We need a small mecanum-wheel robot base for university labs and robotics courses, with a load shelf and a touch display that tilts. Students will drive it in any direction across flat indoor floors, map rooms with it and carry things on it. Think 100 a year, at a middle price: a department should be able to buy several, but it can't feel like a toy. It has to go in a storage bay 400 mm long, 330 mm wide and 300 mm high, weigh under 6 kg so one person can lift it, and clear 15 mm under the body for cable covers.

It carries 10 kg, strapped down, typically a box 200 x 170 mm and 100 mm high, and must start and stop without tipping. I want 0.4 m/s, and 3.5 hours on a 12 V pack at a 30 W average. The display is a 7-inch touch panel, 165 x 100 mm. It should tilt by hand from level to 45 degrees and stay put under a 2 N finger press at its edge. The laser scanner needs a clear view over the whole front half, and we also want a depth camera and short-range sensors facing forward. At the back: a 5.5 x 2.1 charging socket, Ethernet, USB-A, a 20-pin header and one power button. People will shove it and it will hit table legs, so a 60 N push on the side mustn't jam a wheel.

We're a small firm with printers, an assembly bench and a light machine shop. Local suppliers do sheet metal, machining, moulding, casting, coating and circuit boards.

---

**What 10 kg on a small base does**

The robot should weigh about 5 kg, so the wheels carry 15 kg. With the box's centre at the middle of the shelf, 49.5 mm ahead of the wheel centre, a front wheel carries (98 N x 139.5/180 + 49 N/2)/2 = 50 N. Braking at 0.15 g raises that to about 63 N.

Tipping sets the driving limits. I take the robot's own centre as amid the wheels and 100 mm up, and the box's centre as 253 mm up. The rear wheels then lift at (10 x 40.5 + 5 x 90)/(10 x 253 + 5 x 100) = 0.28 g. The servos are therefore set to a ramp of 0.15 g, and the load's centre may not go ahead of the shelf's middle.

A hard collision can still throw the robot forward. Loaded, its centre is 57 mm behind the front axle and 160 mm above it, so it goes over at about 20 degrees, and the nose cover alone would touch the ground only at 29. Two skids under the chassis therefore reach 72 mm ahead of the axle, 18 mm up, and touch at about 15 degrees. They are 8 mm aluminium set on edge. All 147 N on one toe makes 147 x 25 = 3,680 N mm where it leaves the chassis, or 98 MPa, where 6061-T6 yields at about 240. That is the resting weight; a landing can more than double it. If the tipping test bends a toe, the skids must be made wider.

**Stacking scanner, shelf and screen**

The scanner can't stand on the shelf, because the box would blind it. It hangs under the deck with only its 43 mm head showing, and scans at about 124 mm, between the body's top at 115 and the structure above. Nothing crosses that plane ahead of it. Behind it, the handle's legs and the shelf brackets shade some sectors.

The shelf's top is at 203 mm. A 105 mm display housing standing upright on it would reach 308 mm, over the height limit. So the display pivots behind the shelf and leans over the tail. The length grows instead, to about 342 mm at the worst tilt.

**Wheels and drives**

Servos with a 106 rpm output give π x 0.083 x 106/60 = 0.46 m/s on an 83 mm wheel. A 60 mm wheel would give 0.33 m/s and miss the target. The 0.15 g ramp needs 22 N, or 0.23 N m at each wheel, against an estimated 0.65 N m lasting and 1.96 N m at stall.

I choose serial bus servos because motor, gears, encoder and driver come in one case that reaches 35 mm in from the wall. The battery then fits between the front and rear pairs.

Each wheel hangs on its servo's own two bearings. An outboard bearing would relieve them, but it needs a rigid outer frame held in line with the servo, and that frame must come off to change a wheel. The price is bending on the output: 63 N x 27 mm = 1.7 N m at the case face, and more when the contact moves outward along a roller. I treat the servos as wearing parts.

Each wheel has nine rollers at 45 degrees, 39 mm long and 16 mm across, on a 33.5 mm radius. Each covers about 42 degrees of the wheel and 40 are needed. With eight, each would need about 42 mm of length, so there would be a gap at every handover. The top rollers form an X in plan, or the base could hardly turn on the spot.

Two star plates of 3 mm aluminium carry the rollers on bent tabs. The brass axles clamp between the tabs and tie the plates into a cage. A turned aluminium coupler joins the plates to the servo disc. Its 21 mm bore lets a key reach the four coupler screws from outside.

**A body that keeps four axles in line**

Floor and side walls are one U of 2.5 mm aluminium, 187 mm wide. The servo holes are drilled in a jig after bending, so that those in both walls line up. Separate walls would add two joints to the load path. I leave out a rocking axle because the floors are flat and it would take room from the battery bay. On a poor floor one wheel will go light.

The 2 mm deck drops in with 0.2 mm to each wall and rests on four ears in the walls' notches. Deck rails pass over the ears and are screwed to the walls. Their flats also pack the deck up to the level of the wall tops, where the bracket feet stand.

**Guards that may give, but not touch**

The wheels end 139.5 mm from the middle, and the strip behind the guard's skin starts at 141.5, so 2.0 mm is free. Each guard is a 2.5 mm channel on two spacers. Its top flange and lower lip stand 0.2 mm off the wall and bear on it when pushed. How much of the 2.0 mm a 60 N push uses up is to be tested.

**Shelf and tilting screen**

Two 3 mm brackets on steel feet carry the 1.5 mm shelf on flanges 146 mm apart. If all 98 N lies along the middle line, the moment is 98 x 146/4 = 3,580 N mm. The slots leave 81 mm of metal there, so the stress is 118 MPa, half the yield stress of 6061-T6. A cross rail ties the brackets' noses together.

The display's own weight asks about 0.13 N m of the hinge, and 2 N at the edge another 0.17. Each pivot has three disc springs whose squeeze is set by a shoulder screw, so nobody adjusts it by feel. They press with about 150 N. The nylon face grips at a mean radius of 4.4 mm and the springs' inner edges at 2.1, so at a guessed friction of 0.25 a side holds 150 x 0.25 x 6.5 = 240 N mm, or 0.24 N m. At the weak end of their scatter, 100 N, the pair holds 0.32 against the 0.30 asked. That is too close, so stronger springs are needed before release. The travel runs from 11.5 degrees past level to 55 degrees, with metal stops at both ends.

**How a hundred a year decides the processes**

- **Sheet:** laser and brake need no dedicated tooling. Bent aluminium pieces are 6061-T4 and flat ones T6; only the two bracket feet are steel.
- **Covers:** front cover, rear cover, port holder, camera mount, sensor pod and display housing are printed in ABS. Screws go into heat-set inserts or drilled pilot holes.
- **Rollers:** 36 a robot makes 3,600 a year, enough for simple moulds. A nylon core is moulded first and the urethane tyre over it. The mould parts at the tyre's crown.
- **Bought:** servos, battery, computer, scanner, camera, ultrasonic modules, displays, hub and antennas.

**Power and leads**

The 12 V, 14 Ah pack has three groups of lithium-ion cells in series at about 3.6 V each, so it holds about 151 Wh, which is 5.0 hours at 30 W. Each group is four cells of 3.5 Ah. Cells of 2.5 Ah would give 108 Wh and 3.6 hours, too little once they age, and the bay has no room for a bigger pack. It lies between foam pads under a bent bridge that also carries three small boards. Four stalled servos draw 9.6 A, so each has its own fused lead from the manager board. That board lies behind the rear panel and carries the four rear sockets.

Leads to the upper structure pass through one grommet in the deck and one in the tray. The display's touch lead makes a loose rising turn between tray and shelf, with bends of six diameters, because it moves with the tilt.

**Assembly and service**

Skid plate, nose skids, servos, manager board and end covers go on the chassis first. Wheels are built aside, screwed on and covered by the guards. Computer, battery and bridge follow from above. The deck closes the body and already carries scanner, handle and sensor pod.

The upper structure is stacked from left to right: left bracket, tray with shelf, cross rail, display, right bracket. Nothing has to be threaded in between two fixed brackets. To change a wheel, take out two guard screws and four coupler screws.

**Check against the brief**

- **Storage bay:** met. About 342 mm long and 252 mm high at the worst tilts, 295 mm wide over the guard screws, with the antennas folded.
- **Mass under 6 kg:** met by estimate, at 4.6 to 5.1 kg.
- **Clearance 15 mm:** met, 18 mm under the skid plate and the nose skids.
- **10 kg without tipping:** met with the ramp and load position above. A load further forward, or a hard collision, can still tip it. The skids under the nose are there to catch the robot before it goes over; that is to be tested with 10 kg aboard. The servo bearings' life under this load is to be tested.
- **Box 200 x 170 mm:** met. The shelf is 223 mm deep ahead of its rear strip and at least 194 mm wide. The box rests on low screw heads.
- **0.4 m/s:** met at 12 V up to 0.26 N m a wheel. Missed once the pack falls below about 10.4 V, even without load; 9 V gives about 0.35 m/s. A step-up converter must hold the servos' supply at 12 V until the pack is empty; its current, heat and place have to be worked out. Sideways speed is to be tested.
- **3.5 hours:** met. A new pack gives about 5 hours at a 30 W average, or 4.5 with a tenth lost in the step-up converter. Aged to 80% of its capacity, it would give 151 x 0.8 x 0.9/30 = 3.6 hours, which can't be promised until the converter's real loss is known. The price is about 50 g more than with 2.5 Ah cells, and at least seven hours for a full charge at 2 A instead of five.
- **Tilt range:** met. Holding under a 2 N press isn't shown: the pivots need the stronger springs first, and their grip is then to be tested.
- **Scanner's front half:** met.
- **60 N side push:** to be tested.
- **Forward sensors, rear sockets and button:** met. The button cuts every drive and computer rail through the manager board; it is not a safety-rated stop.
- **Middle price:** not costed, so still open. It takes suppliers' quotes for 100 a year and a price limit from the buyer. The wheels, with 36 rollers, are the likely place to save.

Two more weak spots remain. The roller tabs run only 1.6 mm inside the tyres' outline, so this base is for hard floors. Does the buyer also need it to run in carpeted rooms? The handle sits ahead of the wheel centre, so the robot hangs tail-low when lifted.

The model that follows still lacks the step-up converter and the stronger pivot springs. Both hold up its release: the speed on a low pack depends on the first, and the display's grip on the second.

design.py (build123d, millimetres) builds the pieces and their assembly, and ends with product, the parts list, where each made piece names the folder of its shop programs. Its other words: bodies: what moves as one, the first standing still; joins: how the copies of a body hold; joints: a tree, each at 0 in the pose drawn; holds_by: the pair that keeps a setting, or hand, or load; stops: copies that meet at the end of a range; rolls: how it runs on the floor; cables: drawn only; order: each copy with the way it comes from, and how far; show: about six seconds of the product at work; along: threaded on before the wire is fixed; carries: the load of its use; yearly: how many are made in a year; spec: the ratings, loads, sizes and flows of such a product; drives: what moves each axis; tools: tool points with their payload. Part 1 of 3:

FILE: design.py
"""A mecanum-wheel mobile robot with a shelf and a tilting touch display.

x is the robot's right, y its front, z up; the origin lies on the floor amid the wheels.
Body pieces are drawn about that datum, wheel pieces about the wheel's centre, display pieces about the pivot.
"""
from functools import cache
from math import cos, radians, sin, sqrt, tan

from build123d import *


SIDES = (-1, 1)
UP, DOWN, FORE, AFT = (0, 0, 1), (0, 0, -1), (0, 1, 0), (0, -1, 0)
ON = (Align.CENTER, Align.CENTER, Align.MIN)
UNDER = (Align.CENTER, Align.CENTER, Align.MAX)

# ---- Standard holes: clearance and tap drill by thread, and the hole of a self-clinching nut or standoff
CLEAR = {2: 2.4, 2.2: 2.5, 2.5: 2.9, 3: 3.4, 4: 4.5}
TAP_DRILL = {2.5: 2.05, 3: 2.5, 4: 3.3}
CLINCH_HOLE = 4.2
CSK_D = 6.8  # takes the head of ISO 10642 M3
PILOT_D, SONAR_PILOT, POD_PILOT, HOUSING_PILOT = 1.7, 6.5, 5, 9.5  # for 2.2 tapping screws in ABS, and their depths
INSERT_L = 5
ENGRAVED = 0.3  # width and depth of a seam that the laser marks

# ---- Plugs: the standard's shell and a usual moulded grip, each as width, height and length
PLUGS = {"USB-A": ((12, 4.5, 9), (15, 7.5, 30)), "USB-C": ((8.3, 2.5, 6.5), (12, 6.5, 20)), "HDMI": ((14, 4.5, 9), (20, 10, 32)),
         "RJ45": ((11.7, 8, 12), (13, 10, 18)), "DC 5.5": ((5.5, 5.5, 9.5), (10, 10, 28)), "DC 3.5": ((3.5, 3.5, 9), (8, 8, 20))}
PLUG_GRIP = 0.04
ANGLED_H, ANGLED_L = 11, 19  # an angled plug stands so high, and its lead leaves so far to the side

# ---- Wheels
WHEEL_D, TRACK, WHEELBASE = 83, 236, 180
AXLE_Z = WHEEL_D / 2
ROLLERS, ROLLER_ANGLE = 9, 45
ROLLER_D, ROLLER_L, ROLLER_CROWN = 16, 39, 76
ROLLER_CIRCLE = (WHEEL_D - ROLLER_D) / 2
CORE_D, CORE_BELLY, CORE_L, CORE_BORE = 8, 10, 40.8, 5.2  # play for nylon that swells
PIN_D, PIN_L, PIN_THREAD, PIN_DRILL = 4.9, 41.5, 7, 9.5  # roller axle
PLATE_T, PLATE_Z, PLATE_BORE = 3, 18.5, 24  # PLATE_Z: inner face from the wheel's centre
TAB_IN, TAB_OUT, TAB_TIP, TAB_END = 26.5, 37.2, 34.2, 4.6  # the tab tapers, so that it and its screw stay 1.6 inside the tyres
TAB_HOLE = 2.7  # close fit for M2.5
PLATE_BOLTS, PLATE_BOLT_R = 3, 16.5
FLANGE_D, FLANGE_T, SPIGOT_D, COUPLER_D, COUPLER_BORE, COUPLER_FLOOR = 39, 5, 23.6, 24, 21, 5
DISC_D, DISC_T, DISC_HUB, DISC_BOLT_R, DISC_SEAT = 20, 3, 5.8, 7, 1  # 25T servo disc, four M3 on 14
COUPLER_TOP, COUPLER_HOLE, DISC_SEAT_D = 21, 7, 20.1
DISC_Z = -21  # the disc's outer face from the wheel's centre

# ---- Servo: ST3215 case and 25-tooth spline
SERVO_L, SERVO_W, SERVO_H, SERVO_NOSE = 45.2, 24.7, 32, 10.1
SERVO_HOLES = [(x, y) for x in (8.3, 29) for y in (-10.25, 10.25)]
SPLINE_D, SPLINE_L, JOURNAL_D, JOURNAL_L = 5.9, 4.5, 8, 10

# ---- Chassis and deck
BODY_W, WALL_T, FLOOR_Z, TOP_Z = 187, 2.5, 24, 115
OUTER = BODY_W / 2
INNER = OUTER - WALL_T
FLOOR = FLOOR_Z + WALL_T
FLOOR_Y = (-110, 137.5)
REAR_Y, NOSE_Y, WALL_FRONT_Y = -127, 169, 154
DECK_T, DECK_Y, DECK_FLANGE_Y, DECK_FLANGE_Z = 2, (-84, 137.5), (-42, 64), 99
DECK_PLAY, NOTCH_PLAY = 0.2, 0.5  # to each wall, and at each end of a tab in its notch
RAIL_T, RAIL_X, RAIL_TABS, RAIL_TAB_Z = 1.5, (70, 90), ((-73, -52), (71, 111)), 105.5
RAIL_TAB_R = 6  # the rear tab's front corner, which passes the antenna's nut at whatever angle that ends
DECK_Z = TOP_Z - RAIL_T
UNDER_DECK = DECK_Z - DECK_T
ANTENNA_Y, ANTENNA_Z, ANTENNA_REACH, ANTENNA_L, SMA_HOLE = -53, 101.5, 33, 162, 6.5
SKID_T, SKID_GAP = 1.5, 4.5
SKID_Z = FLOOR_Z - SKID_GAP - SKID_T
SKID_POSTS = [(x, y) for x in (-17, 73) for y in (-96, -64)]
NOSE_SKID_X, NOSE_SKID_W, NOSE_SKID_Y, NOSE_SKID_BOLTS = 62, 8, (62, 162), (70, 128)
NOSE_SKID_GAP = 0.7  # to the front cover above the toe
GROMMET_AT, GROMMET_HOLE = (-56, 0), 22  # passes an HDMI plug
HANDLE_T, HANDLE_Y, HANDLE_W, HANDLE_LEG, HANDLE_TOP = 8, 56, 148, 18, 140
HANDLE_THREAD, HANDLE_DRILL = 8, 11
LIDAR_Y, LIDAR_W, LIDAR_D, LIDAR_HOLES, LIDAR_TOP, LIDAR_DROP = 85, 55.6, 43, 43, 133, 22
LIDAR_Z, LIDAR_PLATE_T, LIDAR_PLATE, LIDAR_POST_PITCH = DECK_Z - LIDAR_DROP, 1.5, (56, 76), (40, 66)
POD_L, POD_W, POD_H, POD_Y = 48, 16, 6, -76
IMU, POD_POCKET = (20, 12, 3), 4.4  # the inertial unit is taped under the pod's roof

# ---- Wheel guards
GUARD_T, GUARD_X, GUARD_TOP, GUARD_HALF, GUARD_FLANGE = 2.5, 146, 92, 130, 99
GUARD_LIP, GUARD_LIP_Z, GUARD_TONGUE = 46, 35.5, (62, 78)
GUARD_PLAY, GUARD_LIP_END = 0.2, 41  # flange and lip stand this far off the wall, and bear on it under a push; the lip's half width there
GUARD_WINDOW_Y, GUARD_WINDOW_PITCH, GUARD_WINDOW_Z, GUARD_SLOT_Y = 20, 10.5, 48.5, 42
GUARD_BOLT, TRIM_BOLT = (48.5, 62.5), (110, 41.5)
TRIM_T, STUD_D, STUD_L = 2, 2.5, 10
GUARD_POST = GUARD_X - GUARD_T - TRIM_T - OUTER

# ---- Rear cover, sockets and manager board
COVER_HALF, COVER_TOP, PANEL_Y, PANEL_T = 90.6, 114.6, -118.5, 3
COVER_GAP = 0.6  # to the edges of deck and floor
PANEL_IN = PANEL_Y + PANEL_T
LOUVRES, LOUVRE_PITCH, LOUVRE_W = 29, 5.15, 2.6
LOUVRE_TOP_Y, LOUVRE_KNEE_Z = -90, 93
RIB_Y, RIB_Z = -88.5, 102  # beam behind the slats' upper ends
BUTTON_Z, BUTTON_HOLE = 64.5, 16.5  # 16 mm panel switch
RIM_W, RIM_H, SOCKET_Y = 1, 0.8, PANEL_Y - 1
JACK_X, LAN_X, HEADER_X, USB_X = -52, -31, 30, 60
BOARD_T, BOARD_W, BOARD_Y, BOARD_NOTCH, BOARD_POST = 1.6, 152, (-115, -45), (21, 29), 33
BOARD_Z = FLOOR + BOARD_POST
BOARD_TOP = BOARD_Z + BOARD_T
BOARD_REAR_HOLES = [(s * 72, -109.5) for s in SIDES]
BOARD_FRONT_HOLES = [(s * 52, -56.5) for s in SIDES]
BOARD_PLUGS = {"battery": (-69, 54), "computer": (63.5, 48.5), "hub": (72, 49), "button": (-17, 34), "thermistor": (-67, 16), "inertial": (0, 36),
               "status": (21.5, 35), "serial": (35, 35), "spare": (63, 34),
               "ethernet": (LAN_X, 20), "ribbon": (HEADER_X, 24), "usb": (USB_X, 24),
               **{name: (-28 + 12 * k, 64.5) for k, name in enumerate(("rear left", "front left", "driver", "front right", "rear right"))}}  # from the middle of the socket edge
HOLDER_DEPTH, HOLDER_X, HOLDER_Z, HOLDER_BEAM_Z = 12.5, 77, (36, 79), (45, 52)

# ---- Front cover and what looks through it
FRONT_Y, FRONT_WALL, NOSE_W, NOSE_Z = 138.3, 2.5, 124, (38, 98)
CAMERA_W, CAMERA_H, CAMERA_Z, CAMERA_BACK, MOUNT_T = 90, 25, 81, 143.5, 5
CAMERA_PORT_X, MOUNT_H = -37, 22
SONAR_X, SONAR_Z, SONAR_Y, SONAR_CAN = 34, 53, 160.5, 10
FRONT_LIP, OLED, OLED_WINDOW, OLED_DOWN, OLED_SUNK = 1.5, (38, 12, 4), (26, 9), 14, 1.5  # 0.91 inch module, so far down the upper slope and under its skin

# ---- Battery and the boards over it
BATTERY, BATTERY_Y, PAD_T, PAD_SQUEEZED = (112, 70, 38), -4, 3, 2
BATTERY_Z = FLOOR + PAD_SQUEEZED
BRIDGE_T, BRIDGE_X, BRIDGE_FOOT_X, BRIDGE_ARCH = 1.5, 59, 73, (30, 32)
BRIDGE_Z = BATTERY_Z + BATTERY[2] + PAD_SQUEEZED
POST_L = 8
DRIVER_AT, DRIVER, DRIVER_HOLES = (-17, BATTERY_Y - 17), (65, 30), (58, 23)
SPARE_AT, SPARE, SPARE_HOLES = (24, BATTERY_Y + 18), (52, 28), (46.5, 23)
ADAPTER_AT, ADAPTER, ADAPTER_HOLES = (-29, BATTERY_Y + 18), (40, 22), [(-16.5, -8), (16.5, 8)]
PCB_T = 1.6

# ---- Computer: it stands over the right front servo, and its sockets face the empty left half of the bay
COMPUTER_AT, COMPUTER, COMPUTER_HOLES, COMPUTER_HOLES_Y = (38, 86), (100, 80), (86, 58), 7
COMPUTER_PORTS = {"supply": ("DC 5.5", -42.5, 6.5), "video": ("HDMI", -25, 4), "lidar": ("USB-A", -3.5, 3.8), "hub": ("USB-A", -3.5, 12.3),
                  "rear": ("USB-A", 14.5, 3.8), "camera": ("USB-A", 14.5, 12.3), "ethernet": ("RJ45", 33, 6.5)}  # kind, place along the edge, height over the board
GPIO_AT, GPIO_BASE, GPIO_PINS, GPIO_PLUG = (46.5, 7), 2.5, (3.2, 49, 6), (6, 55.6, 11)  # 2 x 20 at 2.54, and the socket that covers it

# ---- Brackets, shelf and tray
BRACKET_T, BRACKET_X, BRACKET_FLANGE_Y, BRACKET_FLANGE_X, BRACKET_NOSE = 3, 92, (-51, 143), 73, 143
BRACKET_IN = BRACKET_X - BRACKET_T
FOOT_T, FOOT_LUGS, FOOT_LUG_W, FOOT_LUG_Z = 2, (-58, 11), 12, 123
BRACKET_WINDOW_TOP = 179
BRACKET_SEAM_Y, BRACKET_SEAM_Z = -52.5, (BRACKET_WINDOW_TOP, 193.5)
SHELF_T, SHELF_Z, SHELF_Y, SHELF_HALF = 1.5, 201.5, (-66, 165), (97, 120)
SHELF_EDGE = 0.3  # the outline and the slots are broken so far on both faces, for hands and straps
STOP_W, STOP_T = 8, 1.5
CROSS_T, CROSS_Z, LUG_Y, LUG_Z, LUG_W = 2, (177, 194), 126, 168.5, 15
TRAY_T, TRAY_X, TRAY_Z, TRAY_Y, TRAY_POST = 1.5, 78.5, 175, (-113, 24, 62), 12
TRAY_FLOOR = TRAY_Z + TRAY_T
TRAY_SLOTS, TRAY_PITCH, TRAY_SLOT_Y = 10, 6, -19
TRAY_CABLE_AT, MIC_AT, BUSH_H = (-42, 2), (-61, 48), 4
HUB_X, HUB_Y, HUB_H = TRAY_T - TRAY_X + 28, (-100, -34), 14  # the hub's inner face, its ends and its height
HUB_PORT_Y, HUB_PORT_PITCH, HUB_INLET_X = -92, 16, (-69.5, -56.5)
TIE_AT, VIDEO_D = (54, -50), 3.5  # on the web between two slots
BUSHES_AT = [(-68, -74), (2, -103), (68, -103)]

# ---- Display, about its pivot: y up the slope, z out of the screen
PIVOT_Y, PIVOT_Z, TILT, TILT_RANGE = -83.5, 207.5, 32.5, (-44, 22.5)
HOUSING_W, HOUSING_L, HOUSING_H, HOUSING_Y, HOUSING_Z, BEZEL_T = 176, 105, 16, -33, 12, 2
WINDOW, PANEL = (160, 87), (165, 100, 6)  # 7 inch panel
CARRIER_T, CARRIER_LUG, CARRIER_HOLE_D = 1.5, 25, 2
FRICTION_D, FRICTION_T, FRICTION_SLEEVE, PIVOT_HOLE = 12, 2, 6, 5.9  # nylon shoulder washer, whose sleeve is pressed into the bracket
SHOULDER_D, SHOULDER_L, WASHER_D, WASHER_T, CLINCH_SHANK, SPRINGS = 4, 8, 10, 0.8, 0.9, 3
CARRIER_X = BRACKET_IN - FRICTION_T
PIVOT_HEAD_X = CARRIER_X - CARRIER_T + CLINCH_SHANK + SHOULDER_L  # the shoulder seats on the clinch nut; the head stands out by the springs under it
# Three disc springs in series, each 0.7 free, give 0.5 in all and press with 150 N (100 to 195 over the stack's scatter).
SPRING_D, SPRING_T, SPRING_H = 10, 0.4, (PIVOT_HEAD_X - BRACKET_X - WASHER_T) / SPRINGS


# ======================================================================================================
# Places. A fastener's place has its origin where it bears on the work, and z pointing out of the work.
# ======================================================================================================
def at(point, way=UP, x=None):
    return Plane(origin=point, x_dir=x, z_dir=way).location


def grid(centre, spacing):
    return [(centre[0] + i * spacing[0] / 2, centre[1] + j * spacing[1] / 2) for i in SIDES for j in SIDES]


def on_level(points, z, way=UP):
    return [at((x, y, z), way) for x, y in points]


def on_sides(x, points, out=1):
    return [at((s * x, y, z), (s * out, 0, 0)) for s in SIDES for y, z in points]


def behind(places, depth):
    """The same axes, entered from the far side of work that is so thick."""
    return [p * Location((0, 0, -depth), (180, 0, 0)) for p in places]


def left(places):
    return [p for p in places if p.position.X < 0]


CORNERS = [(s, e) for e in SIDES for s in SIDES]
WHEEL_NAMES = ["rear left", "rear right", "front left", "front right"]
HANDS = [-s * e for s, e in CORNERS]
WHEELS = [at((s * TRACK / 2, e * WHEELBASE / 2, AXLE_Z), (s, 0, 0), UP) for s, e in CORNERS]
SERVOS = [at((s * INNER, e * WHEELBASE / 2, AXLE_Z), (s, 0, 0), (0, -e, 0)) for s, e in CORNERS]
OUTPUTS = [w * Pos(0, 0, INNER - TRACK / 2) for w in WHEELS]
FLIP = Rot(180, 0, 0)


def rollers_of(hand):
    return [Rot(0, 0, k * 360 / ROLLERS) * Location((ROLLER_CIRCLE, 0, 0), (-hand * ROLLER_ANGLE, 0, 0)) for k in range(ROLLERS)]


def tab_holes(hand):
    return [r * Pos(0, 0, PIN_L / 2 + PLATE_T) for r in rollers_of(hand)]


PLATE_HOLES = [Rot(0, 0, k * 360 / PLATE_BOLTS) * Pos(PLATE_BOLT_R, 0, PLATE_Z + PLATE_T) for k in range(PLATE_BOLTS)]
DISC_HOLES = [Rot(0, 0, 45 + 90 * k) * Pos(DISC_BOLT_R, 0, DISC_Z + COUPLER_FLOOR) for k in range(4)]
ROLLER_PLACES = [w * r for w, hand in zip(WHEELS, HANDS) for r in rollers_of(hand)]
ROLLER_SCREWS = [r * end * Pos(0, 0, PIN_L / 2 + PLATE_T) for r in ROLLER_PLACES for end in (Location(), FLIP)]
PLATES = {hand: [w * side for w, h in zip(WHEELS, HANDS) if h == hand for side in (FLIP, Location())] for hand in SIDES}
PLATE_SCREWS = [w * side * p for w in WHEELS for side in (FLIP, Location()) for p in PLATE_HOLES]
COUPLER_SCREWS = [w * p for w in WHEELS for p in DISC_HOLES]
DISC_SCREWS = [w * Pos(0, 0, DISC_Z) for w in WHEELS]
SERVO_SCREWS = [s * Pos(x, y, WALL_T) for s in SERVOS for x, y in SERVO_HOLES]

BOTH = [Location(), Rot(0, 0, 180)]
GUARD_SCREWS, TRIM_SCREWS = (on_sides(GUARD_X, [(s * y, z) for s in SIDES]) for y, z in (GUARD_BOLT, TRIM_BOLT))
GUARD_SPACERS = [p * Pos(0, 0, OUTER - GUARD_X) for p in GUARD_SCREWS]
GUARD_STUDS = [p * Pos(0, 0, -WALL_T) for p in GUARD_SPACERS]
SKID_STANDOFFS = on_level(SKID_POSTS, SKID_Z)
SKID_SCREWS = on_level(SKID_POSTS + [(s * NOSE_SKID_X, y) for s in SIDES for y in NOSE_SKID_BOLTS], FLOOR)
ANTENNAS = [at((s * OUTER, ANTENNA_Y, ANTENNA_Z), (s, 0, 0), FORE) for s in SIDES]

HOLDER_SCREWS = on_sides(OUTER, [(-109, 47), (-109, 68)])
CHEEK_SCREWS = on_sides(OUTER, [(-68, 96)])
FRONT_SCREWS = on_sides(OUTER, [(132, 45), (132, 92)])
HOLDER_INSERTS, CHEEK_INSERTS, FRONT_INSERTS = ([p * Pos(0, 0, -WALL_T) for p in row] for row in (HOLDER_SCREWS, CHEEK_SCREWS, FRONT_SCREWS))
PANEL_SCREWS = [at((s * 83, PANEL_Y, z), AFT) for s in SIDES for z in (40.5, 74)]
PANEL_INSERTS = [p * Pos(0, 0, -PANEL_T) for p in PANEL_SCREWS]
BOARD_INSERTS = on_level(BOARD_REAR_HOLES, BOARD_Z)
BOARD_SPACERS = on_level(BOARD_FRONT_HOLES, FLOOR)
BOARD_SCREWS = on_level(BOARD_REAR_HOLES + BOARD_FRONT_HOLES, BOARD_TOP)
BUTTON = at((0, PANEL_Y, BUTTON_Z), AFT, UP)
JACK, LAN, HEADER, USB = (Pos(x, SOCKET_Y, BOARD_TOP) for x in (JACK_X, LAN_X, HEADER_X, USB_X))

CAMERA = at((0, CAMERA_BACK, CAMERA_Z), FORE, (1, 0, 0))
CAMERA_SCREWS = [at((s * 22.5, CAMERA_BACK - MOUNT_T, CAMERA_Z), AFT) for s in SIDES]
CAMERA_PORT = at((CAMERA_PORT_X, 0, 0), DOWN, (1, 0, 0))
MOUNT_SCREWS = [at((s * 53, CAMERA_BACK - MOUNT_T, CAMERA_Z), AFT) for s in SIDES]
MOUNT_INSERTS = [p * Pos(0, 0, -MOUNT_T) for p in MOUNT_SCREWS]
SONARS = [at((s * SONAR_X, SONAR_Y, SONAR_Z), FORE, (1, 0, 0)) for s in SIDES]
BROW = at((0, FRONT_Y + FRONT_LIP, COVER_TOP), (0, COVER_TOP - NOSE_Z[1], NOSE_Y - FRONT_Y - FRONT_LIP), (1, 0, 0))
STATUS = BROW * Pos(0, OLED_DOWN, -OLED_SUNK)
SONAR_HOLES = [(-12.5, -7.8), (12.5, 7.8)]
SONAR_SCREWS = behind([p * Pos(x, y) for p in SONARS for x, y in SONAR_HOLES], PCB_T)

BRIDGE_BOLTS = grid((0, BATTERY_Y), (2 * BRIDGE_FOOT_X - 11, (BATTERY[1] + BRIDGE_ARCH[0]) / 2))
BRIDGE_SCREWS = on_level(BRIDGE_BOLTS, FLOOR + BRIDGE_T)
BRIDGE_NUTS = on_level(BRIDGE_BOLTS, FLOOR_Z, DOWN)
MODULE_POINTS = grid(DRIVER_AT, DRIVER_HOLES) + grid(SPARE_AT, SPARE_HOLES) + [(ADAPTER_AT[0] + x, ADAPTER_AT[1] + y) for x, y in ADAPTER_HOLES]
MODULE_Z = BRIDGE_Z + POST_L
MODULE_STANDOFFS = on_level(MODULE_POINTS, BRIDGE_Z)
MODULE_SCREWS = on_level(MODULE_POINTS, MODULE_Z + PCB_T)
ADAPTER_PLACE, ADAPTER_PORT = Pos(*ADAPTER_AT, MODULE_Z), at((-ADAPTER[0] / 2, 0, PCB_T + 1.7), (-1, 0, 0), FORE)
COMPUTER_PLACE = Location((*COMPUTER_AT, BOARD_Z), (0, 0, -90))
COMPUTER_POINTS = grid((COMPUTER_AT[0] + COMPUTER_HOLES_Y, COMPUTER_AT[1]), COMPUTER_HOLES[::-1])
COMPUTER_STANDOFFS = on_level(COMPUTER_POINTS, FLOOR)
COMPUTER_SCREWS = on_level(COMPUTER_POINTS, BOARD_Z + PCB_T)
SPACER_SCREWS = behind(BOARD_SPACERS + COMPUTER_STANDOFFS, WALL_T)
COMPUTER_SOCKETS = {name: (kind, at((x, -COMPUTER[1] / 2, PCB_T + z), AFT, (1, 0, 0))) for name, (kind, x, z) in COMPUTER_PORTS.items()}
GPIO = COMPUTER_PLACE * Pos(*GPIO_AT, PCB_T + GPIO_BASE)

DECK_SCREWS = on_sides(OUTER, [(-30, 105), (26, 105)])
DECK_NUTS = behind(DECK_SCREWS, WALL_T + DECK_PLAY + DECK_T)
RAIL_SCREWS = on_sides(OUTER + RAIL_T, [(-61, 109), (79, 109), (104, 109)])
HANDLE_SCREWS = on_level([(s * (HANDLE_W - HANDLE_LEG) / 2, HANDLE_Y) for s in SIDES], UNDER_DECK, DOWN)
POD_HOLES = on_level([(s * 21.5, 0) for s in SIDES], 0, DOWN)
POD_SCREWS = [Pos(0, POD_Y, UNDER_DECK) * p for p in POD_HOLES]
LIDAR_POSTS = grid((0, LIDAR_Y), LIDAR_POST_PITCH)
LIDAR_STANDOFFS = on_level(LIDAR_POSTS, DECK_Z, DOWN)
LIDAR_PLATE_SCREWS = on_level(LIDAR_POSTS, LIDAR_Z - LIDAR_PLATE_T, DOWN)
LIDAR_SCREWS = on_level(grid((0, LIDAR_Y), (LIDAR_HOLES, LIDAR_HOLES)), LIDAR_Z - LIDAR_PLATE_T, DOWN)

FOOT_BOLTS = grid((0, -23.5), (154, 44))
FOOT_SCREWS = on_level(FOOT_BOLTS, TOP_Z + FOOT_T)
FOOT_NUTS = on_level(FOOT_BOLTS, UNDER_DECK, DOWN)
BRACKET_SCREWS = on_sides(BRACKET_X, [(y, FOOT_LUG_Z) for y in FOOT_LUGS])
BRACKET_NUTS = behind(BRACKET_SCREWS, BRACKET_T + FOOT_T)
CROSS_SCREWS = on_sides(BRACKET_X, [(121, 184)])
NOSE_SCREWS = on_sides(BRACKET_X, [(133, 184)])
LUG_SCREWS = on_sides(BRACKET_IN, [(LUG_Y, LUG_Z)])
CROSS_NUTS = behind(CROSS_SCREWS + NOSE_SCREWS, BRACKET_T + CROSS_T) + behind(LUG_SCREWS, CROSS_T)
SHELF_SCREWS = on_level([(s * 79, y) for s in SIDES for y in (-38, 46, 130)], SHELF_Z + SHELF_T)
STOP_SCREWS = on_level([(s * 60, SHELF_Y[0] + STOP_W / 2) for s in SIDES], SHELF_Z + SHELF_T + STOP_T)
TRAY_SCREWS = on_sides(BRACKET_X, [(-83, 187)])
TRAY_STANDOFFS = [p * Pos(0, 0, -BRACKET_T - TRAY_POST) for p in TRAY_SCREWS]
HANGER_POINTS = [(s * 56, 14) for s in SIDES]
HANGERS = on_level(HANGER_POINTS, TRAY_FLOOR)
HANGER_LOW_SCREWS = on_level(HANGER_POINTS, TRAY_Z, DOWN)
HANGER_TOP_SCREWS = on_level(HANGER_POINTS, SHELF_Z + SHELF_T)
BUSHES = on_level(BUSHES_AT, TRAY_Z, DOWN)
BUSH_SCREWS = on_level(BUSHES_AT, TRAY_Z - BUSH_H, DOWN)
HUB_SCREWS = [at((-TRAY_X, -92, 182), (-1, 0, 0))]
HUB_SOCKETS = {**{name: ("USB-A", at((HUB_X, HUB_PORT_Y + k * HUB_PORT_PITCH, TRAY_FLOOR + HUB_H / 2), (1, 0, 0), FORE))
                  for k, name in enumerate(("speaker", "touch", "microphone", "spare"))},
               **{name: (kind, at((x, HUB_Y[1], TRAY_FLOOR + HUB_H / 2), FORE, (1, 0, 0))) for name, kind, x in zip(("uplink", "supply"), ("USB-C", "DC 3.5"), HUB_INLET_X)}}

DISPLAY = Location((0, PIVOT_Y, PIVOT_Z), (TILT, 0, 0))
SCREEN_HOLES = on_level(grid((0, HOUSING_Y), (124, 70)), HOUSING_Z - CARRIER_T, DOWN)
CARRIER_EARS = (-81.5, 12)
HOUSING_HOLES = on_level([(s * 85.5, y) for s in SIDES for y in CARRIER_EARS], HOUSING_Z - CARRIER_T, DOWN)
DISPLAY_SOCKETS = {"video": ("HDMI", at((22, 1, HOUSING_Z + 1), DOWN, (1, 0, 0))), "touch": ("USB-C", at((35, -14, HOUSING_Z + 1), DOWN, (-1, 0, 0)))}
CARRIER_PIVOTS = on_sides(CARRIER_X, [(0, 0)])
CARRIER_HOLES = on_sides(CARRIER_X, [(-58, 6), (-67, 6)])
PIVOT = [(PIVOT_Y, PIVOT_Z)]
PIVOT_WASHERS = on_sides(BRACKET_X, PIVOT)
PIVOT_SCREWS = on_sides(PIVOT_HEAD_X, PIVOT)
FRICTION_WASHERS = on_sides(CARRIER_X, PIVOT)
DISC_SPRINGS = [p * Pos(0, 0, WASHER_T + (k + k % 2) * SPRING_H) * Rot(180 * (k % 2), 0, 0) for p in PIVOT_WASHERS for k in range(SPRINGS)]
PIVOT_NUTS = behind(FRICTION_WASHERS, CARRIER_T)

# Every straight plug, by the unit and socket that it sits in
PLUGGED = {**{f"computer {name}": (kind, COMPUTER_PLACE * p) for name, (kind, p) in COMPUTER_SOCKETS.items()},
           "camera": ("USB-C", CAMERA * CAMERA_PORT), "adapter": ("USB-C", ADAPTER_PLACE * ADAPTER_PORT),
           **{f"hub {name}": socket for name, socket in HUB_SOCKETS.items() if name != "spare"}}


def plugs_of(kind):
    return [p for k, p in PLUGGED.values() if k == kind]


# ======================================================================================================
# Features that many pieces share
# ======================================================================================================
def outline(*corners):
    """A flat face through corners (u, v), or (u, v, radius) for a rounded one."""
    face = Face(Wire.make_polygon([c[:2] for c in corners]))
    for u, v, radius in (c for c in corners if len(c) == 3):
        face = face.fillet_2d(radius, [face.vertices().sort_by_distance((u, v, 0))[0]])
    return face if face.normal_at().Z > 0 else -face


def mirrored(*half):
    """The corners of an outline that is symmetric about u = 0, from those of one half."""
    return [*half, *((-c[0], *c[1:]) for c in reversed(half))]


def bend(centre, axis, start, length, t, angle=90):
    """A bend in sheet t thick, of inside radius t: it lies about `axis` from `centre` on, and turns away from `start`."""
    c, along, out = Vector(centre), Vector(axis).normalized(), Vector(start).normalized()
    section = Face(Wire.make_polygon([c + out * t, c + out * 2 * t, c + out * 2 * t + along * length, c + out * t + along * length]))
    return Solid.revolve(section, angle, Axis(c, along))


def drill(places, d, depth, skip=0):
    with Locations(*[p * Pos(0, 0, -skip) for p in places]):
        Cylinder(d / 2, depth, align=UNDER, mode=Mode.SUBTRACT)


def drill_and_tap(places, d, thread, depth, skip=0):
    """A blind tapped hole, with the tap drill's point."""
    core = TAP_DRILL[d]
    drill(places, d, thread, skip)
    drill(places, core, depth, skip)
    with Locations(*[p * Pos(0, 0, -skip - depth) for p in places]):
        Cone(0, core / 2, 0.3 * core, align=UNDER, mode=Mode.SUBTRACT)


def block(x, y, z, mode=Mode.ADD):
    """A box between two values on each axis."""
    with Locations((min(x), min(y), min(z))):
        Box(abs(x[1] - x[0]), abs(y[1] - y[0]), abs(z[1] - z[0]), align=Align.MIN, mode=mode)


def plug_shell(kind, places, mode=Mode.ADD):
    """The part of a plug that enters its socket, or the room for it."""
    (wide, high, deep), grip = PLUGS[kind][0], PLUG_GRIP * (mode == Mode.SUBTRACT)
    with Locations(*places):
        if wide == high:
            Cylinder((wide - grip) / 2, deep, align=UNDER, mode=mode)
        else:
            Box(wide - grip, high - grip, deep, align=UNDER, mode=mode)


def sockets(*pairs):
    for kind, place in pairs:
        plug_shell(kind, [place], Mode.SUBTRACT)


def hexagon(across_flats):
    return outline(*[(across_flats / sqrt(3) * cos(radians(a)), across_flats / sqrt(3) * sin(radians(a))) for a in range(0, 360, 60)])


def spline_25t():
    return outline(*[((SPLINE_D / 2 - 0.25 * (k % 2)) * cos(radians(7.2 * k)), (SPLINE_D / 2 - 0.25 * (k % 2)) * sin(radians(7.2 * k))) for k in range(50)])


# ======================================================================================================
# Wheels
# ======================================================================================================
def make_roller():
    """Urethane tyre; its crown keeps the wheel's outline round."""
    end = ROLLER_D / 2 - ROLLER_CROWN + sqrt(ROLLER_CROWN**2 - (ROLLER_L / 2) ** 2)
    with BuildPart() as roller:
        with BuildSketch(Plane.XZ):
            with BuildLine():
                Polyline((end, ROLLER_L / 2), (CORE_D / 2, ROLLER_L / 2), (CORE_BELLY / 2, 0), (CORE_D / 2, -ROLLER_L / 2), (end, -ROLLER_L / 2))
                ThreePointArc((end, -ROLLER_L / 2), (ROLLER_D / 2, 0), (end, ROLLER_L / 2))
            make_face()
        revolve(axis=Axis.Z)
    return roller.part


def make_roller_core():
    """Nylon bearing on the axle. Its belly keys the tyre both ways, and its ends stand out as thrust faces."""
    half = [(CORE_BORE / 2, CORE_L / 2 - 0.3), (CORE_BORE / 2 + 0.3, CORE_L / 2), (CORE_D / 2, CORE_L / 2), (CORE_D / 2, ROLLER_L / 2)]
    with BuildPart() as core:
        with BuildSketch(Plane.XZ):
            add(outline(*half, (CORE_BELLY / 2, 0), *[(r, -z) for r, z in reversed(half)]))
        revolve(axis=Axis.Z)
    return core.part


def make_roller_axle():
    """Tapped at both ends; it sets the distance between the tabs."""
    with BuildPart() as axle:
        Cylinder(PIN_D / 2, PIN_L)
        chamfer(axle.edges().filter_by(GeomType.CIRCLE), 0.3)
        drill_and_tap([end * Pos(0, 0, PIN_L / 2) for end in (Location(), FLIP)], 2.5, PIN_THREAD, PIN_DRILL)
    return axle.part


@cache
def make_wheel_plate_a():
    """Star plate with a tab bent inward for each roller; a wheel takes two alike."""
    slope, relief = radians(ROLLER_ANGLE), TAB_IN - PLATE_T
    corner = (PLATE_Z - PIN_L / 2 * cos(slope)) / sin(slope)  # from the roller's axis to the plate's inner face
    setback = PLATE_T * tan(slope / 2)
    root, leg = PIN_L / 2 * sin(slope) - corner * cos(slope) - setback, corner - setback
    arm = [(31, 0.5), (TAB_OUT, 4), (TAB_OUT, root), (relief, root)]
    turns = [radians(k * 360 / ROLLERS) for k in range(ROLLERS)]
    with BuildPart() as tab:
        add(bend((TAB_IN, root, PLATE_Z - PLATE_T), (1, 0, 0), UP, TAB_OUT - TAB_IN, PLATE_T, -ROLLER_ANGLE))
        with BuildSketch(Plane(rollers_of(1)[0]).offset(PIN_L / 2)):
            low, high, tip = (x - ROLLER_CIRCLE for x in (TAB_IN, TAB_OUT, TAB_TIP))
            add(outline((low, -leg), (high, -leg), (tip + 1.6, 1.2, 6), (tip, TAB_END, 2), (-4, TAB_END, 2), (low, 1, 2)))
        extrude(amount=PLATE_T)
    with BuildPart() as plate:
        with BuildSketch(Plane.XY.offset(PLATE_Z)):
            add(outline(*[(x * cos(a) - y * sin(a), x * sin(a) + y * cos(a)) for a in turns for x, y in arm]))
            Circle(PLATE_BORE / 2, mode=Mode.SUBTRACT)
        extrude(amount=PLATE_T)
        with PolarLocations(0, ROLLERS):
            add(tab.part)
        drill(tab_holes(1), TAB_HOLE, PLATE_T)
        with Locations(*PLATE_HOLES):
            CounterSinkHole(CLEAR[3] / 2, CSK_D / 2, PLATE_T, 90)
    return plate.part


def make_wheel_plate_b():
    with BuildPart() as plate:
        add(make_wheel_plate_a().mirror(Plane.XZ))
    return plate.part


def make_wheel_coupler():
    """Spool between the side plates; its floor is bolted to the servo disc."""
    bore, tube, flange, spigot = COUPLER_BORE / 2, COUPLER_D / 2, FLANGE_D / 2, SPIGOT_D / 2
    seat, low, high, web = DISC_SEAT_D / 2, DISC_Z - DISC_SEAT, COUPLER_TOP, PLATE_Z - FLANGE_T
    with BuildPart() as coupler:
        with BuildSketch(Plane.XZ):
            add(outline((COUPLER_HOLE / 2, DISC_Z), (seat, DISC_Z), (seat, low), (spigot, low), (spigot, -PLATE_Z), (flange, -PLATE_Z), (flange, -web), (tube, -web),
                        (tube, web), (flange, web), (flange, PLATE_Z), (spigot, PLATE_Z), (spigot, high), (bore, high),
                        (bore, DISC_Z + COUPLER_FLOOR), (COUPLER_HOLE / 2, DISC_Z + COUPLER_FLOOR)))
        revolve(axis=Axis.Z)
        ends = coupler.edges().filter_by(GeomType.CIRCLE).group_by(Axis.Z)
        chamfer([*ends[0], ends[-1].sort_by(SortBy.RADIUS)[-1]], 0.3)
        drill(DISC_HOLES, CLEAR[3], COUPLER_FLOOR)
        drill([side * p for side in (FLIP, Location()) for p in PLATE_HOLES], 3, FLANGE_T, PLATE_T)
    return coupler.part


# ======================================================================================================
# Body
# ======================================================================================================
def make_chassis():
    """One U: the floor and both side walls, which carry the servos."""
    (rear, front), low = FLOOR_Y, FLOOR + WALL_T
    with BuildPart() as chassis:
        with BuildSketch(Plane.YZ.offset(INNER)):
            add(outline((rear, low), (REAR_Y, 41.5, 3), (REAR_Y, 84, 3), (-83, TOP_Z, 3), (137, TOP_Z, 3), (WALL_FRONT_Y, 99, 3), (WALL_FRONT_Y, 41.5, 3), (front, low)))
            for y0, y1 in RAIL_TABS:  # the deck's ears rest in these notches, and the rails' tabs pass over them
                with Locations(((y0 + y1) / 2, TOP_Z)):
                    Rectangle(y1 - y0 + 2 * NOTCH_PLAY, 2 * (TOP_Z - UNDER_DECK), mode=Mode.SUBTRACT)
            with Locations(*[(s * sum(GUARD_TONGUE) / 2, GUARD_TOP - GUARD_T / 2) for s in SIDES]):
                Rectangle(GUARD_TONGUE[1] - GUARD_TONGUE[0] + 1.4, GUARD_T + 0.9, mode=Mode.SUBTRACT)
        extrude(amount=WALL_T)
        add(bend((INNER - WALL_T, rear, low), FORE, (1, 0, 0), front - rear, WALL_T))
        mirror(about=Plane.YZ)
        with BuildSketch(Plane.XY.offset(FLOOR_Z)):
            with Locations((0, (rear + front) / 2)):
                Rectangle(2 * (INNER - WALL_T), front - rear)
            with Locations((28, -80)), GridLocations(10, 0, 8, 1):  # air inlet over the skid plate
                SlotOverall(36, 5, rotation=90, mode=Mode.SUBTRACT)
            with Locations((0, COMPUTER_AT[1])), GridLocations(10, 0, 11, 1):  # air for the computer
                SlotOverall(58, 5, rotation=90, mode=Mode.SUBTRACT)
        extrude(amount=WALL_T)
        drill(SERVOS, 12, WALL_T, -WALL_T)
        drill(SERVO_SCREWS, CLEAR[2], WALL_T)
        drill(ANTENNAS, SMA_HOLE, WALL_T)
        drill(HOLDER_SCREWS + CHEEK_SCREWS + FRONT_SCREWS + DECK_SCREWS + SKID_SCREWS, CLEAR[3], WALL_T)
        drill(SPACER_SCREWS, CLEAR[2.5], WALL_T)
        drill(RAIL_SCREWS, 2.5, WALL_T, RAIL_T)
        drill(GUARD_SPACERS, STUD_D, WALL_T)
        drill(BRIDGE_NUTS, CLINCH_HOLE, WALL_T)
    return chassis.part


def make_deck():
    """The main body cover. It drops between the walls until its four ears lie in their notches."""
    (rear, front), (y0, y1), edge, side = DECK_Y, DECK_FLANGE_Y, INNER - 0.5, INNER - DECK_PLAY
    root, ear, over = side - 2 * DECK_T, OUTER - RAIL_T, NOTCH_PLAY - DECK_PLAY
    rear_ear, front_ear = ([(edge, a - over), (ear, a - over, 0.5), (ear, b + over, 0.5), (edge, b + over)] for a, b in RAIL_TABS)
    with BuildPart() as deck:
        with BuildSketch(Plane.YZ.offset(side - DECK_T)):
            add(outline((y0, UNDER_DECK - DECK_T), (y0, DECK_FLANGE_Z, 2), (y1, DECK_FLANGE_Z, 2), (y1, UNDER_DECK - DECK_T)))
        extrude(amount=DECK_T)
        add(bend((root, y0, UNDER_DECK - DECK_T), FORE, UP, y1 - y0, DECK_T))
        mirror(about=Plane.YZ)
        with BuildSketch(Plane.XY.offset(UNDER_DECK)):
            add(outline(*mirrored((edge, rear, 1), *rear_ear, (edge, y0 - 2.5), (root - 1.5, y0 - 2.5), (root - 1.5, y0), (root, y0),
                                  (root, y1), (root - 1.5, y1), (root - 1.5, y1 + 2.5), (edge, y1 + 2.5), *front_ear, (edge, front, 1))))
            with Locations((0, LIDAR_Y)):
                Circle(LIDAR_D / 2 + 1, mode=Mode.SUBTRACT)
            with Locations(GROMMET_AT):
                Circle(GROMMET_HOLE / 2, mode=Mode.SUBTRACT)
            with Locations((0, POD_Y)):
                SlotOverall(18, 7, mode=Mode.SUBTRACT)
            with Locations((0, -10)), GridLocations(0, 12, 1, 7):  # vents
                SlotOverall(76, 5, mode=Mode.SUBTRACT)
        extrude(amount=DECK_T)
        drill(DECK_NUTS + FOOT_NUTS + behind(LIDAR_STANDOFFS, 0), CLINCH_HOLE, DECK_T)
        drill(HANDLE_SCREWS, CLEAR[4], DECK_T)
        drill(POD_SCREWS, CLEAR[2.2], DECK_T)
    return deck.part


@cache
def make_deck_rail_left():
    """Lies along the deck's edge; its tabs pass over the wall and are screwed to it."""
    (inside, edge), ((a, b), (c, d)), root, low = RAIL_X, RAIL_TABS, OUTER - RAIL_T, DECK_Z - RAIL_T
    with BuildPart() as rail:
        with BuildSketch(Plane.XY.offset(DECK_Z)):
            add(outline((-inside, a, 3), (-root, a), (-root, b), (-edge, b), (-edge, c), (-root, c), (-root, d), (-80, d, 3), (-80, 38, 3), (-inside, 28, 3)))
        extrude(amount=RAIL_T)
        with BuildSketch(Plane.YZ.offset(-OUTER)):
            add(outline((a, low), (a, RAIL_TAB_Z, 4), (b, RAIL_TAB_Z, RAIL_TAB_R), (b, low)))
            add(outline((c, low), (c, RAIL_TAB_Z - 1, 2), (88, RAIL_TAB_Z - 1), (90, RAIL_TAB_Z), (d, RAIL_TAB_Z, 3), (d, low)))
        extrude(amount=-RAIL_T)
        for y0, y1 in RAIL_TABS:
            add(bend((-root, y0, low), FORE, (-1, 0, 0), y1 - y0, RAIL_T))
        drill(left(RAIL_SCREWS), CLEAR[2.5], RAIL_T)
        drill(left(FOOT_SCREWS), CLEAR[3], RAIL_T, FOOT_T)
    return rail.part


def make_deck_rail_right():
    with BuildPart() as rail:
        add(make_deck_rail_left().mirror(Plane.YZ))
    return rail.part


def make_wheel_guard():
    """Drawn on the left. A channel on two spacers: its tongues enter the wall, and flange and lip prop the skirt against it."""
    t, (g0, g1) = GUARD_T, GUARD_TONGUE
    root, high, low, edge, tip = GUARD_X - 2 * t, GUARD_TOP - 2 * t, GUARD_LIP_Z + 2 * t, OUTER + GUARD_PLAY, INNER + 0.5
    rear, front = ([(root, s * GUARD_FLANGE), (99, s * GUARD_FLANGE), (edge, s * (g1 + 8)), (edge, s * g1), (tip, s * (g1 - 0.6)), (tip, s * (g0 + 0.6)), (edge, s * g0)] for s in SIDES)
    with BuildPart() as guard:
        with BuildSketch(Plane.YZ.offset(-GUARD_X)):
            add(outline(*mirrored((GUARD_FLANGE, high), (GUARD_HALF, 74, 4), (GUARD_HALF, 42.5, 4), (119, 27.5, 3), (72, 27.5, 2), (68, 31.5), (56, 31.5, 2),
                                  (55, low + 1.5, 1), (GUARD_LIP, low + 1.5), (GUARD_LIP, low))))
            for s in SIDES:
                add(outline(*[(s * y, z, 0.8) for y, z in ((102, 41), (102, 45), (65, 45), (59, 50), (GUARD_SLOT_Y, 50), (GUARD_SLOT_Y, 47), (57.5, 47), (63, 41))]), mode=Mode.SUBTRACT)
                with Locations((s * GUARD_WINDOW_Y, GUARD_WINDOW_Z)), GridLocations(GUARD_WINDOW_PITCH, 0, 3, 1):
                    add(outline((-1.5 * s, -1.5), (3.5 * s, -1.5), (1.5 * s, 1.5), (-3.5 * s, 1.5)), mode=Mode.SUBTRACT)
        extrude(amount=t)
        with BuildSketch(Plane.XY.offset(GUARD_TOP - t)):
            add(outline(*[(-x, y) for x, y in rear + front[::-1]]))
        extrude(amount=t)
        with BuildSketch(Plane.XY.offset(GUARD_LIP_Z)):
            add(outline((-root, -GUARD_LIP), (-root + 6, -GUARD_LIP_END - 2), (-edge, -GUARD_LIP_END, 2), (-edge, GUARD_LIP_END, 2), (-root + 6, GUARD_LIP_END + 2), (-root, GUARD_LIP)))
            with Locations((-114, 0)):  # dirt falls through
                RectangleRounded(26, 54, 6, mode=Mode.SUBTRACT)
        extrude(amount=t)
        add(bend((-root, -GUARD_FLANGE, high), FORE, (-1, 0, 0), 2 * GUARD_FLANGE, t))
        add(bend((-root, -GUARD_LIP, low), FORE, DOWN, 2 * GUARD_LIP, t))
        drill(left(GUARD_SCREWS + TRIM_SCREWS), CLEAR[2.5], t)
        block((-GUARD_X, ENGRAVED - GUARD_X), (-GUARD_SLOT_Y, GUARD_SLOT_Y), (GUARD_WINDOW_Z - ENGRAVED / 2, GUARD_WINDOW_Z + ENGRAVED / 2), Mode.SUBTRACT)
    return guard.part


def make_guard_trim():
    """Bright strip that shows through the guard's slots."""
    with BuildPart() as trim:
        with BuildSketch(Plane.YZ.offset(GUARD_T - GUARD_X)):
            add(outline(*mirrored((58, 43), (63, 37), (115, 37, 3), (115, 47, 3), (68, 47), (54, 67.5, 3), (43, 67.5, 3), (36, 55))))
        extrude(amount=TRIM_T)
        drill(left(GUARD_SCREWS), CLEAR[2.5], TRIM_T, GUARD_T)
        drill(left(TRIM_SCREWS), 2.5, TRIM_T, GUARD_T)
    return trim.part


def make_skid_plate():
    """Hangs under the air inlet, to the right of the middle."""
    with BuildPart() as plate:
        with BuildSketch(Plane.XY.offset(SKID_Z)):
            add(outline((-25, -54, 4), (-25, -110, 4), (-19, -120, 4), (22, -120, 4), (32, -103, 4), (80, -103, 4), (80, -54, 4)))
            with Locations((BOARD_FRONT_HOLES[1][0], -54)):  # lets a key reach the spacer's screw
                SlotOverall(13, 8, rotation=90, mode=Mode.SUBTRACT)
        extrude(amount=SKID_T)
        drill(behind(SKID_STANDOFFS, 0), CLINCH_HOLE, SKID_T)
    return plate.part


def make_nose_skid():
    """Runner on edge under the floor, drawn at x = 0. Its toe reaches under the front cover and catches the robot if it topples forward."""
    (rear, toe), edge, low = NOSE_SKID_Y, FLOOR_Y[1] - 1, FLOOR_Z - NOSE_SKID_GAP
    with BuildPart() as skid:
        with BuildSketch(Plane.YZ):
            add(outline((rear, FLOOR_Z), (rear + 4, SKID_Z, 2), (toe, SKID_Z, 2), (toe + 3, low), (edge + NOSE_SKID_GAP, low), (edge, FLOOR_Z)))
        extrude(amount=NOSE_SKID_W / 2, both=True)
        drill(on_level([(0, y) for y in NOSE_SKID_BOLTS], FLOOR_Z), 3, FLOOR_Z - SKID_Z)
    return skid.part


def make_handle():
    """Arch behind the lidar, relieved over its head."""
    out, leg = HANDLE_W / 2, HANDLE_W / 2 - HANDLE_LEG
    with BuildPart() as handle:
        with BuildSketch(Plane.XZ.offset(-HANDLE_Y)):
            add(outline(*mirrored((out - 9, HANDLE_TOP, 2), (out - 1.5, 129, 2), (out - 1.5, 121), (out, 119, 2), (out, DECK_Z), (leg - 1, DECK_Z), (leg + 3.5, 123, 9), (leg - 1, 132, 3), (22, 132, 2), (17, 135.5, 2))))
        extrude(amount=HANDLE_T / 2, both=True)
        drill_and_tap(HANDLE_SCREWS, 4, HANDLE_THREAD, HANDLE_DRILL, DECK_T)
    return handle.part

def make_lidar_plate():
    """Holds the lidar's base under the deck."""
    with BuildPart() as plate:
        with BuildSketch(Plane.XY.offset(LIDAR_Z - LIDAR_PLATE_T)), Locations((0, LIDAR_Y)):
            RectangleRounded(*LIDAR_PLATE, 5)
            Circle(17, mode=Mode.SUBTRACT)
        extrude(amount=LIDAR_PLATE_T)
        drill(LIDAR_PLATE_SCREWS, CLEAR[3], LIDAR_PLATE_T)
        drill(LIDAR_SCREWS, CLEAR[2.5], LIDAR_PLATE_T)
    return plate.part


def make_battery_bridge():
    """Hat that presses the pack between its pads; two tabs keep it lengthwise, and its arches come down over the pack's leads."""
    t, half, tab, (arch, arch_h) = BRIDGE_T, BATTERY[1] / 2, 15, BRIDGE_ARCH
    y0, y1, root, high, low = BATTERY_Y - half, BATTERY_Y + half, BRIDGE_X - 2 * t, BRIDGE_Z - t, FLOOR + 2 * t
    with BuildPart() as bridge:
        with BuildSketch(Plane.YZ.offset(BRIDGE_X - t)):
            with Locations((BATTERY_Y, (high + low) / 2)):
                Rectangle(2 * half, high - low)
            with Locations((BATTERY_Y, FLOOR)):
                RectangleRounded(arch, 2 * arch_h, 6, mode=Mode.SUBTRACT)
        extrude(amount=t)
        for a, b in ((y0, BATTERY_Y - arch / 2), (BATTERY_Y + arch / 2, y1)):
            with BuildSketch(Plane.XY.offset(FLOOR)):
                add(outline((BRIDGE_X + t, a), (BRIDGE_FOOT_X, a, 3), (BRIDGE_FOOT_X, b, 3), (BRIDGE_X + t, b)))
            extrude(amount=t)
            add(bend((BRIDGE_X + t, a, low), FORE, DOWN, b - a, t))
        add(bend((root, y0, high), FORE, UP, 2 * half, t))
        mirror(about=Plane.YZ)
        block((-root, root), (y0, y1), (BRIDGE_Z, BRIDGE_Z + t))
        for e, y in zip(SIDES, (y0, y1)):
            add(bend((-tab, y, high), (1, 0, 0), UP, 2 * tab, t, -90 * e))
            block((-tab, tab), (y + e * t, y + 2 * e * t), (high - 14, high))
        drill(BRIDGE_SCREWS, CLEAR[3], t)
        drill(behind(MODULE_STANDOFFS, 0), CLINCH_HOLE, t)
    return bridge.part


def make_battery_pad():
    """Self-adhesive foam, as cut; one lies under the pack and one over it, and each gives a third."""
    with BuildPart() as pad:
        with BuildSketch():
            RectangleRounded(BATTERY[0] - 12, BATTERY[1] - 4, 3)
        extrude(amount=PAD_T)
    return pad.part


def make_rear_cover():
    """Port panel between an upper and a lower row of louvres."""
    deck, floor = DECK_Y[0] - COVER_GAP, FLOOR_Y[0] - COVER_GAP
    section = [(deck, COVER_TOP), (LOUVRE_TOP_Y, COVER_TOP), (REAR_Y, LOUVRE_KNEE_Z), (REAR_Y, 84), (-123.5, 77.5), (PANEL_Y, 77.5),
               (PANEL_Y, 36.5), (-121.5, 36.5), (-113, FLOOR_Z), (floor, FLOOR_Z), (floor, 27), (PANEL_IN, 34.5),
               (PANEL_IN, 80.5), (-121.5, 80.5), (-121.5, 89.8), (RIB_Y, 109), (RIB_Y, RIB_Z), (deck, RIB_Z)]
    windows = [(JACK_X + 1, 12.5, 13), (LAN_X + 0.5, 18, 14.2), (HEADER_X + 0.5, 35.5, 10), (USB_X + 1.5, 19.5, 9.5)]  # middle, width, height over the board
    with BuildPart() as cover:
        with BuildSketch(Plane.YZ.offset(INNER - 7)):  # cheek, screwed to the wall
            add(outline((-87, 110.8), (-89.5, 110.8), (-123.5, 91), (-123.5, 86), (-100, 95), (-70, 90.5), (-63, 93, 2), (-63, 100, 2)))
        extrude(amount=7)
        mirror(about=Plane.YZ)
        with BuildSketch(Plane.YZ):
            add(outline(*section))
        extrude(amount=COVER_HALF, both=True)
        with BuildSketch(Plane.YZ.offset(-LOUVRE_PITCH * (LOUVRES - 1) / 2)) as gaps:
            add(outline((-92.6, 116), (-130, 116), (-130, 84.6), (RIB_Y, 84.6), (RIB_Y, 109)))
            add(outline((-126.6, 81.1), (-125.3, 78.7), (-122.6, 80.1), (-123.9, 82.6)))
            add(outline((-124, 35.3), (-124, 26), (-116, 26), (-114.8, 26.6), (-110, 26.6), (-110, 35.3)))
        louvre = extrude(gaps.sketch, amount=LOUVRE_W / 2, both=True, mode=Mode.PRIVATE)
        with Locations(*[(k * LOUVRE_PITCH, 0) for k in range(LOUVRES)]):
            add(louvre, mode=Mode.SUBTRACT)
        for x, wide, high in windows:  # each has a low rim
            for grow, mode in ((RIM_W, Mode.ADD), (0, Mode.SUBTRACT)):
                block((x - wide / 2 - grow, x + wide / 2 + grow), (PANEL_Y - RIM_H, PANEL_IN), (BOARD_TOP - 0.8 - grow, BOARD_TOP + high + grow), mode)
        drill([BUTTON], BUTTON_HOLE, PANEL_T)
        drill(PANEL_SCREWS, CLEAR[2.5], PANEL_T)
        drill(CHEEK_INSERTS, 4, 7)
    return cover.part


def make_port_holder():
    """Beam between the walls that carries the manager board's socket edge and the rear cover."""
    y = (PANEL_IN, PANEL_IN + HOLDER_DEPTH)
    with BuildPart() as holder:
        block((0, INNER), y, HOLDER_BEAM_Z)
        block((HOLDER_X, INNER), y, HOLDER_Z)
        chamfer(holder.edges().filter_by(Axis.Z).group_by(Axis.X)[-1].group_by(Axis.Y)[-1], 1)  # spreads the walls as it goes in
        block((68, HOLDER_X), y, (HOLDER_BEAM_Z[1], BOARD_Z))
        mirror(about=Plane.YZ)
        for x in (-42.5, -18, 13.5, 47):  # rests between the sockets' leads
            block((x - 1.5, x + 1.5), (PANEL_IN, PANEL_IN + 5), (HOLDER_BEAM_Z[1], BOARD_Z))
        drill(HOLDER_INSERTS, 4, INSERT_L + 2)
        drill(PANEL_INSERTS + BOARD_INSERTS, 3.5, INSERT_L + 1.5)
    return holder.part


def make_front_cover():
    """Tapered nose for the depth camera, two ultrasonic modules and the status display."""
    def frustum(inset):
        with BuildPart() as solid:
            for y in (FRONT_Y, FRONT_Y + FRONT_LIP):
                with BuildSketch(Plane.XZ.offset(-y)), Locations((0, (FLOOR_Z + COVER_TOP) / 2)):
                    RectangleRounded(2 * COVER_HALF - 2.7 * inset, COVER_TOP - FLOOR_Z - 2.3 * inset, 5.5 - inset)
            with BuildSketch(Plane.XZ.offset(inset - NOSE_Y)), Locations((0, sum(NOSE_Z) / 2)):
                RectangleRounded(NOSE_W - 0.8 * inset, NOSE_Z[1] - NOSE_Z[0] - 1.2 * inset, 5.5 - inset)
            loft(ruled=True)
        return solid.part

    inside = NOSE_Y - FRONT_WALL
    with BuildPart() as cover:
        for s in SIDES:  # cheeks, screwed to the walls
            with BuildSketch(Plane.XY.offset(38)):
                add(outline(*[(s * x, y) for x, y in ((INNER, 126), (INNER, FRONT_Y - 1), (COVER_HALF - 0.2, FRONT_Y), (COVER_HALF - 2, FRONT_Y), (INNER - 7, FRONT_Y + 5), (INNER - 7, 126))]))
            extrude(amount=61)
        add(frustum(0) - frustum(FRONT_WALL))
        with Locations(*MOUNT_INSERTS):
            Cylinder(5, inside - CAMERA_BACK, align=UNDER)
        with Locations(*[p * Pos(0, 0, -PCB_T) for p in SONAR_SCREWS]):
            Cylinder(2.5, inside - SONAR_Y, align=UNDER)
        with BuildSketch(Plane(CAMERA).offset(inside - CAMERA_BACK)):
            SlotOverall(CAMERA_W + 1.4, CAMERA_H + 1.4)
        extrude(amount=FRONT_WALL, mode=Mode.SUBTRACT)
        drill(behind([p * Pos(s * 7.5, 0) for p in SONARS for s in SIDES], 0), SONAR_CAN + 1.2, NOSE_Y - SONAR_Y)
        with Locations(STATUS):
            Box(OLED[0] + 1, OLED[1] + 1, OLED[2], align=UNDER, mode=Mode.SUBTRACT)
            Box(*OLED_WINDOW, OLED_SUNK + 1, align=ON, mode=Mode.SUBTRACT)
        drill(FRONT_INSERTS + MOUNT_INSERTS, 4, 7)
        drill(SONAR_SCREWS, PILOT_D, SONAR_PILOT, PCB_T)
    return cover.part


def make_camera_mount():
    """Bar behind the camera; either way round it has a window for the plug."""
    wide, high, _ = PLUGS["USB-C"][1]
    with BuildPart() as mount:
        with BuildSketch(Plane(CAMERA)):
            RectangleRounded(118, MOUNT_H, 4)
            with Locations(*[(s * CAMERA_PORT_X, 0) for s in SIDES]):
                RectangleRounded(wide + 4, high + 3, 2, mode=Mode.SUBTRACT)
        extrude(amount=-MOUNT_T)
        drill(CAMERA_SCREWS + MOUNT_SCREWS, CLEAR[3], MOUNT_T)
    return mount.part


def make_sensor_pod():
    """Low cap on the deck, which keeps the inertial unit away from the cells' steel cans."""
    with BuildPart() as pod:
        Box(POD_L, POD_W, POD_H, align=ON)
        chamfer(pod.edges().group_by(Axis.Z)[-1], 1.4)
        Box(IMU[0] + 1, IMU[1] + 1, POD_POCKET, align=ON, mode=Mode.SUBTRACT)
        drill(POD_HOLES, PILOT_D, POD_PILOT)
    return pod.part


def make_manager_board():
    """The bare board, notched for the power button; its origin lies under the middle of the socket edge."""
    depth, (wide, deep) = BOARD_Y[1] - BOARD_Y[0], BOARD_NOTCH
    with BuildPart() as board:
        with BuildSketch():
            add(outline(*mirrored((wide / 2, deep, 1), (wide / 2, 0), (BOARD_W / 2, 0), (BOARD_W / 2, depth))))
            with Locations(*[(x, y - BOARD_Y[0]) for x, y in BOARD_REAR_HOLES + BOARD_FRONT_HOLES]):
                Circle(2.7 / 2, mode=Mode.SUBTRACT)
            for x, y, apart, d in ((LAN_X, 3.1, 11.43, 3.2), (USB_X, 5.8, 13.14, 2.3)):  # the sockets' pegs and lugs
                with Locations((x, y)), GridLocations(apart, 0, 2, 1):
                    Circle(d / 2, mode=Mode.SUBTRACT)
            for x, y, turn in ((JACK_X, 3.2, 0), (JACK_X, 9.2, 0), (JACK_X + 4.7, 6.2, 90)):
                with Locations((x, y)):
                    SlotOverall(3, 1, rotation=turn, mode=Mode.SUBTRACT)
        extrude(amount=BOARD_T)
    return board.part
